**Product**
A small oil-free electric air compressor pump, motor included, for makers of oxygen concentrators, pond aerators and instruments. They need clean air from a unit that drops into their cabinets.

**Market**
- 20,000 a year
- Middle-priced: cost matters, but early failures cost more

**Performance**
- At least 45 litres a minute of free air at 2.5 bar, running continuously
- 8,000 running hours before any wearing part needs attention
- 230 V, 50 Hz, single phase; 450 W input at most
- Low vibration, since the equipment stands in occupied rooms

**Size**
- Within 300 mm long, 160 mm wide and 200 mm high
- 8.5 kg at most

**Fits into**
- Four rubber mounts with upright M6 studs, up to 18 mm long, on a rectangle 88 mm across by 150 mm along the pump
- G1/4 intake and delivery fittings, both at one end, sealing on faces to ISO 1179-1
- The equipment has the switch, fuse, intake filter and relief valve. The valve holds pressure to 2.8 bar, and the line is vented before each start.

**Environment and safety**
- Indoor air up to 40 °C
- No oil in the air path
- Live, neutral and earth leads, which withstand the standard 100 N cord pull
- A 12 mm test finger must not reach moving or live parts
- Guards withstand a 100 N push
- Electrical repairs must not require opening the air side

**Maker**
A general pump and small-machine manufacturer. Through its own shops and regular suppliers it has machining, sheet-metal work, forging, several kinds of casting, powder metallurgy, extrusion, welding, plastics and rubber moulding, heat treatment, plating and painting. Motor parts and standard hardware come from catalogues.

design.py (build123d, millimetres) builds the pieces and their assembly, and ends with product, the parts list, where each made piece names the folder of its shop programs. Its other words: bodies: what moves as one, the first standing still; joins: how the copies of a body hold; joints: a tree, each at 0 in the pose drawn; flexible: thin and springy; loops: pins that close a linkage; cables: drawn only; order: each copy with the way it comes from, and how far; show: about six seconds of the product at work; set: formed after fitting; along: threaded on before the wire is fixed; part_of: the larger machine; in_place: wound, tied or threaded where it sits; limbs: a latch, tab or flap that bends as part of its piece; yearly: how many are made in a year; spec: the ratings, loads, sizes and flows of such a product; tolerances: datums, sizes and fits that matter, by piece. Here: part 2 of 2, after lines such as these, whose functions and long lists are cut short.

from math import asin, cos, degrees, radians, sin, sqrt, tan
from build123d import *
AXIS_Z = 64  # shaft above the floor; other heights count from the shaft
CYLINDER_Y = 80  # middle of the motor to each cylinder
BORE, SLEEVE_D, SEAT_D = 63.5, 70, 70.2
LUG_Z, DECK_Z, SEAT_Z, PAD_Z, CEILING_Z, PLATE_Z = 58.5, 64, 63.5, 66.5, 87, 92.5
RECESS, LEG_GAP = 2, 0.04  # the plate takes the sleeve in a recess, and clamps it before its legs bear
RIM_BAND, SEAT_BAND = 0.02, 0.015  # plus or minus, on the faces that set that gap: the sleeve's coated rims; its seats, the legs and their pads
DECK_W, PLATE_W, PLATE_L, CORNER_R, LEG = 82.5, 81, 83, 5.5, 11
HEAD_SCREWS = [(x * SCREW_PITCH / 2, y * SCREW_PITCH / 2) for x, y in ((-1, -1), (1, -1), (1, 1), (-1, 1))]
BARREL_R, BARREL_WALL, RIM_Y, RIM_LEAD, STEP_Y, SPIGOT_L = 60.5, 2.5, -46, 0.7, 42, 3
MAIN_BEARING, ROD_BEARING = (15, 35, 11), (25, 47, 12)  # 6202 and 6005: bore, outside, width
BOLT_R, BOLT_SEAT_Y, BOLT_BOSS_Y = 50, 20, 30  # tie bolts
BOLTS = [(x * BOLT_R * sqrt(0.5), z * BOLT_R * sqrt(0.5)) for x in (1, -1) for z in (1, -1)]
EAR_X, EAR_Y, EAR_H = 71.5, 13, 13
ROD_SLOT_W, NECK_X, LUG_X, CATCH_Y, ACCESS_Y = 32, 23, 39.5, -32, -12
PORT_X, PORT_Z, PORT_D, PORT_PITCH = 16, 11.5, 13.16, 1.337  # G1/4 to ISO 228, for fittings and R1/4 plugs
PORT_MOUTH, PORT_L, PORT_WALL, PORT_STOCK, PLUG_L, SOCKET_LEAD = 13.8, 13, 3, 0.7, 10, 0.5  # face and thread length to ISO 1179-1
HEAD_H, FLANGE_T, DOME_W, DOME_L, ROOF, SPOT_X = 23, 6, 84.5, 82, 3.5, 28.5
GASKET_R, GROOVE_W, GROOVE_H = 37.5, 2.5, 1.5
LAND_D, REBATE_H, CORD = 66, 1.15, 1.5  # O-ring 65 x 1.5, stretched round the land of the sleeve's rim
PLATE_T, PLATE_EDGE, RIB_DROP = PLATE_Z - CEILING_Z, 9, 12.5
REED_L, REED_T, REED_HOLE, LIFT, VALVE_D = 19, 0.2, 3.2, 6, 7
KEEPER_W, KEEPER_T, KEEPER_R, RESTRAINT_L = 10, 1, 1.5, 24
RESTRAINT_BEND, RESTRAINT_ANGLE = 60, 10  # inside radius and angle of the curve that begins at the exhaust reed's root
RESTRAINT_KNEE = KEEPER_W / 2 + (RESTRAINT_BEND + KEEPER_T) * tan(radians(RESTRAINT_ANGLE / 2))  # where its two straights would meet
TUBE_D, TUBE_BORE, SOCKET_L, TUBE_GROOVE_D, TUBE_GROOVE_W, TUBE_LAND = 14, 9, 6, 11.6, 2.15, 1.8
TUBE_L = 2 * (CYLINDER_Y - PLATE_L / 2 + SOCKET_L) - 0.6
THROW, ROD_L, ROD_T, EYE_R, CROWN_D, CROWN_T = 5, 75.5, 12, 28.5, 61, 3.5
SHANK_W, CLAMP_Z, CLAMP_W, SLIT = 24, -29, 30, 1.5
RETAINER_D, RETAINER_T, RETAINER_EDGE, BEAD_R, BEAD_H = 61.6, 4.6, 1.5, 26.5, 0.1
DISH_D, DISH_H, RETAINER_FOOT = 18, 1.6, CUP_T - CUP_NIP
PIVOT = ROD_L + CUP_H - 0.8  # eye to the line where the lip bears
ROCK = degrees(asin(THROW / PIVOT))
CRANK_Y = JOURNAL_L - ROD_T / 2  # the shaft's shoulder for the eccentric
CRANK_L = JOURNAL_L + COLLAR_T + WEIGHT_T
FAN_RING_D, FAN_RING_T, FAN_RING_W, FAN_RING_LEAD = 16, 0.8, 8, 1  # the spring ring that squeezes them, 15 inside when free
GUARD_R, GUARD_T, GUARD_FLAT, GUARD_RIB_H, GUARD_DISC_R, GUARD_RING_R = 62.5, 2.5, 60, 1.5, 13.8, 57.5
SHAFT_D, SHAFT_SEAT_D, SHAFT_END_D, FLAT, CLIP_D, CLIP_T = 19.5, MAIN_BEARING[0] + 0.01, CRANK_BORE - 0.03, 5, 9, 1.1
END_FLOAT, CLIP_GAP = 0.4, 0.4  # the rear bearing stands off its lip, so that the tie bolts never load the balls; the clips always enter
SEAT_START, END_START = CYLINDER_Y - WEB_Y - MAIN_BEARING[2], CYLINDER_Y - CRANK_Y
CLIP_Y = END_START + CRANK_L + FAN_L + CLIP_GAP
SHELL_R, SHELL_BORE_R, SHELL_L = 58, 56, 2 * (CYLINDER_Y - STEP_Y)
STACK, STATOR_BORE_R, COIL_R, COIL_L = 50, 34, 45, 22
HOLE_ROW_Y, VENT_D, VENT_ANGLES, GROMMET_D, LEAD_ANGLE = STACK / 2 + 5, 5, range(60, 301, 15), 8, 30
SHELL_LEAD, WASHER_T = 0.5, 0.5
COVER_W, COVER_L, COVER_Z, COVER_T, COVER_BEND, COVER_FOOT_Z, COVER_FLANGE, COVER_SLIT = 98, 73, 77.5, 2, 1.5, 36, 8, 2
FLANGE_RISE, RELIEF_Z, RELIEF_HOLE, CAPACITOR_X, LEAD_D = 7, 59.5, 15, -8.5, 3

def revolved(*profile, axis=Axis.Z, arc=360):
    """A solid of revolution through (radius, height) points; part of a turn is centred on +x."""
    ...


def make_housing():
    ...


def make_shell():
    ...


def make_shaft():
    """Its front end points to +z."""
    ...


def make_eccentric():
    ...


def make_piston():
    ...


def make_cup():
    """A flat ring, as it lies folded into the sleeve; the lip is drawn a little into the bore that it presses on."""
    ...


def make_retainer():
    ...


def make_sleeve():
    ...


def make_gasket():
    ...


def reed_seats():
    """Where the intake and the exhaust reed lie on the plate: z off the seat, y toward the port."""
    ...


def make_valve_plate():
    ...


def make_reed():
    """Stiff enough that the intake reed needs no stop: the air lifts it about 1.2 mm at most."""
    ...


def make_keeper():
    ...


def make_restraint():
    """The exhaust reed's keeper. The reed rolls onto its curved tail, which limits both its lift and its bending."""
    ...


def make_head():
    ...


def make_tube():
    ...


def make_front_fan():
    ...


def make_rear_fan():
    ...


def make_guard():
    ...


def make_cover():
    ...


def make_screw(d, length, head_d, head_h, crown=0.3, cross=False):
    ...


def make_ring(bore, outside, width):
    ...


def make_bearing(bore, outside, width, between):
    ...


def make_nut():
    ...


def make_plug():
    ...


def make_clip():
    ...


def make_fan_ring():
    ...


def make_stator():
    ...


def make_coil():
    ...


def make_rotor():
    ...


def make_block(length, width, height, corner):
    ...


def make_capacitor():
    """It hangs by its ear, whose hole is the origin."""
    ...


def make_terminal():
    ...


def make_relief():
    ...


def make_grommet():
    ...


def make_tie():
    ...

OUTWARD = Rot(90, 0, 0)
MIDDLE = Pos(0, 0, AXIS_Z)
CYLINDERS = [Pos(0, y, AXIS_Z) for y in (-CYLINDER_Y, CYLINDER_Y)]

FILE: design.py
ENDS = [CYLINDERS[0], CYLINDERS[1] * Rot(0, 0, 180)]
RODS = [e * Pos(THROW, 0, 0) * Rot(0, -ROCK, 0) for e in ENDS]
PLATES = [c * Pos(0, 0, PLATE_Z) for c in CYLINDERS]
HEADS = [e * Pos(0, 0, PLATE_Z) for e in ENDS]
INTAKES, EXHAUSTS = [[p * seat.location for p in PLATES] for seat in reed_seats()]

TUBES = [MIDDLE * Pos(x, 0, PLATE_Z + PORT_Z) * OUTWARD for x in (-PORT_X, PORT_X)]
EARTH = MIDDLE * Rot(0, LEAD_ANGLE, 0) * Pos(0, HOLE_ROW_Y, SHELL_R)
GROMMET = MIDDLE * Rot(0, LEAD_ANGLE, 0) * Pos(0, -HOLE_ROW_Y, SHELL_R)
PROTECTOR = MIDDLE * Pos(0, -STACK / 2 - 14, COIL_R)
CAPACITOR = MIDDLE * Pos(CAPACITOR_X, 0, COVER_Z - COVER_T)


def on_shaft(y):
    return [end * Pos(0, y, 0) * OUTWARD for end in ENDS]


BEARINGS = [on_shaft(CYLINDER_Y - SEAT_START)[0], on_shaft(CYLINDER_Y - SEAT_START + END_FLOAT)[1]]


if __name__ == "__main__":
    housing, eccentric, piston, cup, retainer = make_housing(), make_eccentric(), make_piston(), make_cup(), make_retainer()
    sleeve, plate, gasket, head, tube, guard = make_sleeve(), make_valve_plate(), make_gasket(), make_head(), make_tube(), make_guard()
    reed, keeper, restraint, plug, clip, coil = make_reed(), make_keeper(), make_restraint(), make_plug(), make_clip(), make_coil()
    main_inner, main_outer = make_bearing(*MAIN_BEARING, 21.4)
    rod_inner, rod_outer = make_bearing(*ROD_BEARING, 32)
    tie_bolt, clamp_screw, head_screw = make_screw(5, 120, 8.5, 5), make_screw(4, 25, 7, 4), make_screw(5, 45, 9.5, 3.7, 2, cross=True)
    reed_screw, short_screw, long_screw = make_screw(3, 6, 5.7, 1.65, 1.3), make_screw(4, 6, 8, 3.1, 1.6, cross=True), make_screw(4, 10, 8, 3.1, 1.6, cross=True)
    sunk_screw = revolved((0, 0), (5.6, 0), (2.5, -3.1), (2.5, -12), (0, -12))
    set_screw = revolved((0, 0), (2.5, 0), (2.5, -7.4), (1.9, -8), (0, -8))
    sleeve_ring, tube_ring = Torus((LAND_D + CORD) / 2, CORD / 2), Torus((11.5 + CORD) / 2, CORD / 2)
    assembly = Compound(children=[
        *[place * housing for place in ENDS],  # Housing
        MIDDLE * OUTWARD * make_shell(),  # Shell-1
        MIDDLE * OUTWARD * make_stator(),  # Stator-1
        *[place * coil for place in on_shaft(CYLINDER_Y - STACK / 2)],  # Winding
        PROTECTOR * make_block(18, 8, 4, 1),  # Thermal protector-1
        MIDDLE * OUTWARD * make_rotor(),  # Rotor-1
        MIDDLE * OUTWARD * make_shaft(),  # Shaft-1
        *[place * main_inner for place in BEARINGS],  # Main bearing inner
        *[place * main_outer for place in BEARINGS],  # Main bearing outer
        *[place * Pos(x, z) * tie_bolt for place in on_shaft(BOLT_SEAT_Y) for x, z in BOLTS[:2]],  # Tie bolt
        *[place * eccentric for place in on_shaft(CRANK_Y)],  # Eccentric
        *[end * Pos(0, ACCESS_Y, -FLAT - 8) * Rot(180, 0, 0) * set_screw for end in ENDS],  # Set screw
        *[place * Pos(THROW, 0) * rod_inner for place in on_shaft(ROD_T / 2)],  # Rod bearing inner
        *[place * Pos(THROW, 0) * rod_outer for place in on_shaft(ROD_T / 2)],  # Rod bearing outer
        *[rod * piston for rod in RODS],  # Piston
        *[rod * Pos(CLAMP_W / 2, 0, CLAMP_Z) * Rot(0, 90, 0) * clamp_screw for rod in RODS],  # Clamp screw
        *[rod * Pos(0, 0, ROD_L) * cup for rod in RODS],  # Cup
        *[rod * Pos(0, 0, ROD_L + RETAINER_FOOT) * retainer for rod in RODS],  # Retainer
        *[rod * Pos(0, 0, ROD_L + RETAINER_FOOT + RETAINER_T - DISH_H - 0.1) * sunk_screw for rod in RODS],  # Retainer screw
        *[place * Pos(0, 0, SEAT_Z) * sleeve for place in CYLINDERS],  # Sleeve
        *[place * plate for place in PLATES],  # Valve plate
        *[place * Pos(0, 0, -PLATE_T - REBATE_H / 2) * sleeve_ring for place in PLATES],  # Sleeve O-ring
        *[place * reed for place in INTAKES + EXHAUSTS],  # Reed
        *[place * Pos(0, 0, REED_T) * keeper for place in INTAKES],  # Keeper
        *[place * Pos(0, 0, REED_T) * restraint for place in EXHAUSTS],  # Restraint
        *[place * Pos(0, 0, REED_T + KEEPER_T) * reed_screw for place in INTAKES + EXHAUSTS],  # Reed screw
        *[place * Pos(0, 0, -GROOVE_H) * gasket for place in PLATES],  # Head gasket
        *[place * head for place in HEADS],  # Head
        *[place * tube for place in TUBES],  # Transfer tube
        *[place * Pos(0, 0, s * (TUBE_L / 2 - TUBE_LAND - TUBE_GROOVE_W / 2)) * tube_ring for place in TUBES for s in (1, -1)],  # Tube O-ring
        *[place * Pos(x, y, FLANGE_T) * head_screw for place in PLATES for x, y in HEAD_SCREWS],  # Head screw
        *[HEADS[0] * Pos(x, -PLATE_L / 2, PORT_Z) * OUTWARD * plug for x in (-PORT_X, PORT_X)],  # Port plug
        on_shaft(CRANK_Y - CRANK_L)[0] * make_front_fan(),  # Front fan-1
        on_shaft(CRANK_Y - CRANK_L)[1] * make_rear_fan(),  # Rear fan-1
        *[place * Pos(0, 0, FAN_RING_LEAD) * make_fan_ring() for place in on_shaft(CRANK_Y - CRANK_L)],  # Fan ring
        *[place * Rot(0, 0, -90) * clip for place in on_shaft(CYLINDER_Y - CLIP_Y)],  # Fan clip
        *[place * guard for place in on_shaft(RIM_Y)],  # Fan guard
        GROMMET * make_grommet(),  # Grommet-1
        EARTH * make_ring(4.3, 8, WASHER_T),  # Earth washer-1
        EARTH * Pos(0, 0, WASHER_T) * make_terminal(),  # Earth terminal-1
        EARTH * Pos(0, 0, WASHER_T + 0.8) * short_screw,  # Earth screw-1
        MIDDLE * OUTWARD * make_tie(),  # Cable tie-1
        MIDDLE * Pos(0, 0, COVER_FOOT_Z) * make_cover(),  # Cover-1
        *[MIDDLE * Pos(0, y, SHELL_R + COVER_T) * short_screw for y in (-HOLE_ROW_Y, HOLE_ROW_Y)],  # Cover screw
        CAPACITOR * make_capacitor(),  # Capacitor-1
        CAPACITOR * Pos(0, 0, COVER_T) * long_screw,  # Capacitor screw-1
        CAPACITOR * Pos(0, 0, -2) * Rot(180, 0, 0) * make_nut(),  # Capacitor nut-1
        MIDDLE * Pos(COVER_W / 2, 0, RELIEF_Z) * Rot(0, 90, 0) * make_relief(),  # Strain relief-1
    ])


def copies(name, *numbers):
    return [f"{name}-{n}" for n in numbers]


def point(place, *xyz):
    return [round(v, 3) for v in (place * Pos(*xyz)).position]


def one_by_one(names, way, travel):
    return [{"put": [name], "from": way, "travel": travel} for name in names]


UP, DOWN, ALONG, FORWARD, LEFT, RIGHT = [0, 0, 1], [0, 0, -1], [0, 1, 0], [0, -1, 0], [-1, 0, 0], [1, 0, 0]
SIDES = [(1, "front", [0, -1, 0], [0, 1, 0]), (2, "rear", [0, 1, 0], [0, -1, 0])]  # number, name, outward, inward


def way(place, *xyz):
    return [round(v, 5) for v in (place * Pos(*xyz)).position - place.position]


def crank_steps(n, side, outward, inward):
    rod = RODS[n - 1]
    return [
        {"group": f"{side} crank", "steps": [
            {"put": [f"Eccentric-{n}"]},
            {"put": [f"Rod bearing inner-{n}", f"Rod bearing outer-{n}"], "from": inward, "travel": 20},
            {"put": [f"Piston-{n}"], "from": inward, "travel": 60}]},
        {"put": [f"@{side} crank"], "from": outward, "travel": 90},
        {"put": [f"Set screw-{n}"], "from": DOWN, "travel": 70},
        *one_by_one([f"Sleeve-{n}", f"Cup-{n}"], UP, 30),
        *one_by_one([f"Retainer-{n}", f"Retainer screw-{n}"], way(rod, 0, 0, 1), 30),
        {"put": [f"Clamp screw-{n}"], "from": way(rod, 1, 0, 0), "travel": 65}]  # to 1.2 N m, once the cup has centred the rod on its bearing


def plate_steps(n, side, outward, inward):
    return [
        {"put": [f"Sleeve O-ring-{n}"], "from": UP, "travel": 10},
        {"group": f"{side} valves", "steps": [
            {"put": [f"Valve plate-{n}"]},
            *one_by_one([f"Reed-{n}", f"Keeper-{n}", f"Reed screw-{n}"], DOWN, 30),
            *one_by_one([f"Reed-{n + 2}", f"Restraint-{n}", f"Reed screw-{n + 2}", f"Head gasket-{n}"], UP, 15)]},
        {"put": [f"@{side} valves"], "from": UP, "travel": 30}]


def lead(colour, *stations, d=LEAD_D):
    return {"d": d, "finish": f"{colour} plastic", "through": [["frame", at, heading] for at, heading in stations]}


def supply(y, z, end):
    """A lead's way from its free end in through the strain relief."""
    return [([end[0], end[1], AXIS_Z + end[2]], [-1, 0, 0.65]), ([COVER_W / 2 + 9, y, AXIS_Z + RELIEF_Z + z], [-1, 0, 0]), ([COVER_W / 2 - 8, y, AXIS_Z + RELIEF_Z + z], [-1, 0, 0])]


def slack(*stations):
    """A loop under the cover, beside the strain relief: long enough to take the cover right out and turn it over."""
    return [([x, y, AXIS_Z + z], heading) for x, y, z, heading in stations]


def through_grommet(x, y):
    return [(point(GROMMET, x, y, 4), way(GROMMET, 0, 0, -1)), (point(GROMMET, x, y, -4), way(GROMMET, 0, 0, -1))]


def on_winding(x, y):
    return point(GROMMET, x, y, COIL_R - SHELL_R), way(GROMMET, 0, 0, -1)


REEDS = [(f"{side} {job}", f"Reed-{n + k}", places[n - 1], pivot, lift) for n, side, _, _ in SIDES
         for job, k, places, pivot, lift in (("intake", 0, INTAKES, KEEPER_W / 2, LIFT), ("exhaust", 2, EXHAUSTS, RESTRAINT_KNEE, RESTRAINT_ANGLE))]
OPEN_AT = [(), ("front exhaust", "rear intake"), (), ("front intake", "rear exhaust")]
BAR = 2.8

RIM_X = (BORE + LAND_D) / 4  # middle of the land on the sleeve's rim

COVER_WAY = [[0, 0, 16], [64, 0, 0], [15, 0, 15]]  # up to the tubes, then out on the side of the leads, so that no wall sweeps across them
CAST, STEEL, BLACK = "aluminium A380", "zinc steel", "black plastic"
MOTOR = "4-pole capacitor-run induction motor 230 V 50 Hz 400 W"  # 250 W at the shaft
STATOR = f"wound stator with thermal protector, for a {MOTOR}"

product = {
    "name": "Twin-cylinder rocking-piston air compressor",
    "yearly": 20000,
    "part_of": "oxygen concentrator or pond aerator",  # which has the switch, the fuse, the intake filter and the relief valve
    "pieces": {
        "Housing": {"folder": "housing", "material": CAST, "finish": "cast aluminium"},
        "Shell": {"folder": "shell", "material": "steel DC01", "finish": "black paint"},
        "Shaft": {"folder": "shaft", "material": "steel C45", "finish": "steel"},
        "Eccentric": {"folder": "eccentric", "material": "sintered steel", "finish": "steel"},
        "Piston": {"folder": "piston", "material": CAST, "finish": "cast aluminium"},
        "Cup": {"folder": "cup", "material": "PTFE", "finish": "#4a4038 plastic", "flexible": True, "set": True},  # PTFE with 25 % of carbon and graphite
        "Retainer": {"folder": "retainer", "material": CAST, "finish": "cast aluminium"},
        "Sleeve": {"folder": "sleeve", "material": "aluminium 6061-T6", "finish": "aluminium"},
        "Valve plate": {"folder": "valve_plate", "material": CAST, "finish": "cast aluminium"},
        "Reed": {"folder": "reed", "material": "stainless spring steel 301", "finish": "stainless steel", "flexible": True},
        "Keeper": {"folder": "keeper", "material": "stainless steel 304", "finish": "stainless steel"},
        "Restraint": {"folder": "restraint", "material": "stainless steel 304", "finish": "stainless steel"},
        "Head gasket": {"folder": "gasket", "material": "silicone", "finish": "#b5432e plastic"},
        "Head": {"folder": "head", "material": CAST, "finish": "cast aluminium"},
        "Transfer tube": {"folder": "tube", "material": "aluminium 6061-T6", "finish": "aluminium"},
        "Front fan": {"folder": "front_fan", "material": "PA6-GF30", "finish": BLACK},
        "Rear fan": {"folder": "rear_fan", "material": "PA6-GF30", "finish": BLACK},
        "Fan guard": {"folder": "guard", "material": "PC-ABS V0", "finish": BLACK},
        "Cover": {"folder": "cover", "material": "galvanised steel DX51D", "finish": STEEL},
        "Stator": {"bought": STATOR, "material": "steel", "finish": "steel", "grams": 1930},
        "Winding": {"bought": STATOR, "material": "copper", "finish": "copper", "grams": 300},
        "Rotor": {"bought": f"cage rotor for a {MOTOR}", "material": "steel", "finish": "steel", "grams": 1130},  # laminations in an aluminium cage
        "Thermal protector": {"bought": STATOR, "material": "steel", "finish": "steel", "grams": 3},
        "Capacitor": {"bought": "motor run capacitor CBB61 8 uF 450 V", "material": "PP", "finish": BLACK, "grams": 45},
        "Main bearing inner": {"bought": "BEARING 6202-2RS C3", "material": "steel", "finish": "steel", "grams": 15},
        "Main bearing outer": {"bought": "BEARING 6202-2RS C3", "material": "steel", "finish": "steel", "grams": 30},
        "Rod bearing inner": {"bought": "BEARING 6005-2RS C3", "material": "steel", "finish": "steel", "grams": 30},
        "Rod bearing outer": {"bought": "BEARING 6005-2RS C3", "material": "steel", "finish": "steel", "grams": 50},
        "Tie bolt": {"bought": "ISO4762 M5x120 with locking patch"},
        "Set screw": {"bought": "ISO4026 M5x8 with locking patch"},
        "Clamp screw": {"bought": "ISO4762 M4x25 with locking patch"},
        "Retainer screw": {"bought": "ISO10642 M5x12 with locking patch"},
        "Reed screw": {"bought": "ISO7380 M3x6 with locking and sealing patch", "finish": "stainless steel"},
        "Head screw": {"bought": "ISO7045 M5x45 with locking patch", "finish": "blackened steel"},
        "Earth screw": {"bought": "ISO7045 M4x6"},
        "Earth washer": {"bought": "toothed lock washer DIN 6797 A 4.3", "material": "steel", "finish": STEEL, "grams": 0.2},
        "Cover screw": {"bought": "ISO7045 M4x6 with locking patch"},
        "Capacitor screw": {"bought": "ISO7045 M4x10"},
        "Capacitor nut": {"bought": "ISO10511 M4"},
        "Fan ring": {"bought": "spring clip (compression ring) for a 16 mm fan hub, 15 x 0.8 x 8", "material": "spring steel", "finish": "blackened steel", "grams": 2.5, "flexible": True},
        "Fan clip": {"bought": "DIN6799 9"},
        "Sleeve O-ring": {"bought": "ORING 65x1.5", "material": "silicone"},
        "Tube O-ring": {"bought": "ORING 11.5x1.5", "material": "silicone"},
        "Port plug": {"bought": "hex socket taper plug R1/4, coated with sealant", "material": "steel", "finish": "chrome", "grams": 9,
                      "threads": [{"male": True, "d": PORT_D, "pitch": PORT_PITCH, "from": [0, 0, 0], "to": [0, 0, -PLUG_L]}]},
        "Earth terminal": {"bought": "crimp ring terminal M4", "material": "copper", "finish": STEEL, "grams": 1},
        "Strain relief": {"bought": "snap-in strain relief bushing for a 15 mm hole in 2 mm sheet", "material": "PA6", "finish": BLACK, "grams": 2},
        "Grommet": {"bought": "rubber grommet for an 8 mm hole", "material": "rubber", "finish": "black rubber", "grams": 1},
        "Cable tie": {"bought": "cable tie 4.8 x 400", "material": "PA6", "finish": BLACK, "grams": 2, "flexible": True},
    },
    "tolerances": {
        "Sleeve": {"features": [{"at": [RIM_X, 0, z], "place": RIM_BAND} for z in (0, CEILING_Z - SEAT_Z)]},
        **{name: {"features": [{"at": at, "place": SEAT_BAND} for at in ([RIM_X, 0, seat], *[[x + LEG / 3, y, corner] for x, y in HEAD_SCREWS])]}
           for name, seat, corner in (("Valve plate", -PLATE_T, PAD_Z + LEG_GAP - PLATE_Z), ("Housing", SEAT_Z, PAD_Z))},
    },
    "bodies": {
        "frame": ["Housing-1"],
        "crank": ["Shaft-1", "Rotor-1", "Front fan-1", "Rear fan-1",
                  *[f"{name}-{n}" for name in ("Main bearing inner", "Eccentric", "Set screw", "Rod bearing inner", "Fan ring", "Fan clip") for n in (1, 2)]],
        **{f"{side} piston": [f"{name}-{n}" for name in ("Piston", "Rod bearing outer", "Clamp screw", "Cup", "Retainer", "Retainer screw")] for n, side, _, _ in SIDES},
    },
    "joins": [  # retaining compound for 180 C holds the main bearings' outer rings
        ["Stator-1", "Shell-1", "press"], ["Rotor-1", "Shaft-1", "press"], ["Cable tie-1", "Shell-1", "tie"],
        ["Strain relief-1", "Cover-1", "snap"], ["Grommet-1", "Shell-1", "snap"],
        *[join for n in (1, 2) for join in (
            [f"Main bearing outer-{n}", f"Housing-{n}", "glue"], [f"Main bearing inner-{n}", "Shaft-1", "press"], [f"Rod bearing inner-{n}", f"Eccentric-{n}", "press"],
            [f"Housing-{n}", "Shell-1", "press"], [f"Piston-{n}", f"Rod bearing outer-{n}", "clamp"], [f"Fan guard-{n}", f"Housing-{n}", "snap"], [f"Fan clip-{n}", "Shaft-1", "snap"])],
        *[[f"{side.capitalize()} fan-1", other, how] for n, side, _, _ in SIDES for other, how in (("Shaft-1", "press"), (f"Fan ring-{n}", "clamp"))],
    ],
    "joints": [
        {"name": "shaft", "type": "hinge", "on": "frame", "moves": "crank", "at": [0, 0, AXIS_Z], "axis": ALONG},
        *[{"name": f"{side} rod", "type": "hinge", "on": "crank", "moves": f"{side} piston", "at": point(RODS[n - 1], 0, 0, 0), "axis": ALONG} for n, side, _, _ in SIDES],
    ],
    "loops": [{"between": ["frame", f"{side} piston"], "type": "slot", "at": point(RODS[n - 1], 0, 0, PIVOT), "axis": ALONG, "along": UP} for n, side, _, _ in SIDES],
    "limbs": [{"name": name, "of": reed, "box": [[-KEEPER_W, pivot, -1], [KEEPER_W, REED_L + KEEPER_W, 1]], "at": point(place, 0, pivot, REED_T),
               "axis": way(place, 1, 0, 0), "range": [0, lift]} for name, reed, place, pivot, lift in REEDS],
    "cables": [
        lead("#e8564a", *supply(-1.6, -1, (99, -3, 38.5)), *slack((18, 6, 59, ALONG), (35, 31, 57, RIGHT), (31, -23, 69, FORWARD)),
             *through_grommet(0, -1.5), (point(PROTECTOR, 9, 0, 2), [-1, 0, 0])),
        lead("black", *supply(0, 1.7, (102, 0, 42.5)), *slack((21, 9, 61, ALONG), (37, 31, 61, RIGHT), (35, -11, 72, FORWARD)),
             *through_grommet(0, 1.5), on_winding(0, 1.5)),
        lead("#e8c23c yellow and green", *supply(1.6, -1, (100, 3, 41)), *slack((23, 14, 57, ALONG), (39, 28, 54, [1, 0, -1]), (44, 3, 43, FORWARD), (36, -19, 60, LEFT)),
             (point(EARTH, 0, -12.5, 2.7), ALONG)),
        *[lead("#8a5a2b", (point(CAPACITOR, -6, y, -9), [1, 0, 0]), *slack((*out, RIGHT), (*back, LEFT)), *through_grommet(x, 0), on_winding(x, 0), d=1.6)
          for x, y, out, back in ((-2, 11, (30, -2, 70), (30, 19, 62)), (2, 17, (37, 5, 72), (38, 27, 65)))],
    ],
    "order": [
        {"put": ["Housing-1"]},
        {"group": "stator", "steps": [
            {"put": ["Stator-1", "Winding-1", "Winding-2", "Thermal protector-1"]},
            {"put": ["Shell-1"], "from": ALONG, "travel": 100},
            {"put": ["Grommet-1"], "from": way(GROMMET, 0, 0, 1), "travel": 10},
            *one_by_one(["Earth washer-1", "Earth terminal-1", "Earth screw-1"], way(EARTH, 0, 0, 1), 20)]},
        {"put": ["@stator"], "from": ALONG, "travel": 30},
        {"group": "rotor", "steps": [
            {"put": ["Shaft-1"]},
            {"put": ["Rotor-1"], "from": ALONG, "travel": 160},
            *[{"put": [f"Main bearing inner-{n}", f"Main bearing outer-{n}"], "from": outward, "travel": 70} for n, _, outward, _ in SIDES]]},
        {"put": ["@rotor"], "from": ALONG, "travel": 180},  # until the front bearing meets its lip
        {"put": ["Housing-2"], "from": ALONG, "travel": 100},  # pressed on with all four feet on one table
        # To 4 N m, while the compound is wet and the rear bearing can still slide
        *[{"put": copies("Tie bolt", 2 * n - 1, 2 * n), "from": outward, "travel": 200} for n, _, outward, _ in SIDES],
        *[step for side in SIDES for step in crank_steps(*side)],
        {"put": ["Cable tie-1"], "in_place": "tied"},
        *[step for side in SIDES for step in plate_steps(*side)],
        {"group": "tubes and heads", "steps": [
            {"put": ["Head-1"]},
            *[step for n in (1, 2) for step in (
                {"group": f"tube {n}", "steps": [{"put": [f"Transfer tube-{n}"]}, {"put": [f"Tube O-ring-{2 * n - 1}"], "from": [0, -1, 0], "travel": 10},
                                                 {"put": [f"Tube O-ring-{2 * n}"], "from": ALONG, "travel": 10}]},
                {"put": [f"@tube {n}"], "from": ALONG, "travel": 15})],
            {"put": ["Head-2"], "from": ALONG, "travel": 15}]},
        {"put": ["@tubes and heads"], "from": UP, "travel": 20},
        {"put": copies("Head screw", *range(1, 9)), "from": UP, "travel": 65},  # crosswise, to 3 N m
        {"put": copies("Port plug", 1, 2), "from": [0, -1, 0], "travel": 20},  # to 10 N m at most
        {"group": "cover", "steps": [
            {"put": ["Cover-1"]},
            {"put": ["Capacitor-1"], "from": DOWN, "travel": 45},
            {"put": ["Capacitor screw-1"], "from": UP, "travel": 12},
            {"put": ["Capacitor nut-1"], "from": DOWN, "travel": 45},
            {"put": ["Strain relief-1"], "from": [1, 0, 0], "travel": 12}]},  # it is closed round the leads first
        {"put": ["@cover"], "path": COVER_WAY},
        {"put": copies("Cover screw", 1, 2), "from": UP, "travel": 60},
        *[step for n, side, outward, inward in SIDES for step in (
            {"group": f"{side} fan", "steps": [{"put": [f"{side.capitalize()} fan-1"]}, {"put": [f"Fan ring-{n}"], "from": inward, "travel": 15}]},
            {"put": [f"@{side} fan"], "from": outward, "travel": 35},
            {"put": [f"Fan clip-{n}"], "path": [[0, 0, 15], [0, 20 * outward[1], 0]]},
            {"put": [f"Fan guard-{n}"], "from": outward, "travel": 25})],
    ],
    "show": [*[{"move": {"shaft": 360 * turn + 90 * (quarter + 1), **{name: lift * (name in OPEN_AT[quarter]) for name, *_, lift in REEDS}}, "seconds": 0.5, "steady": True}
               for turn in range(3) for quarter in range(4)]],
    "spec": {
        "size": [2 * EAR_X, 260, 180], "volts": 230, "watts": 400, "mates": [["Head-2", "G1/4"], ["Housing-1", "M6"]],
        "loads": [{"in": name, "bar": BAR} for name in ("Head-1", "Sleeve-1", "Transfer tube-2")]
        + [{"on": "Retainer-1", "newtons": round(BAR / 10 * 3.14 * BORE**2 / 4), "way": DOWN}, {"joint": "shaft", "newton_metres": 4},
           {"on": "Fan guard-1", "newtons": 100, "way": ALONG, "at": point(ENDS[0], 0, RIM_Y - GUARD_T - GUARD_RIB_H, 0)},
           {"on": "Strain relief-1", "newtons": 100, "way": [1, 0, 0]}],
        "flows": [{"of": "air", "bar": BAR, "in": point(PLATES[1], -PORT_X, PLATE_L / 2 - 2, PORT_Z), "out": point(PLATES[1], PORT_X, PLATE_L / 2 - 2, PORT_Z),
                   "open": {name: lift for name, *_, lift in REEDS}, "shut": {name: 0 for name, *_ in REEDS}}],
    },
}
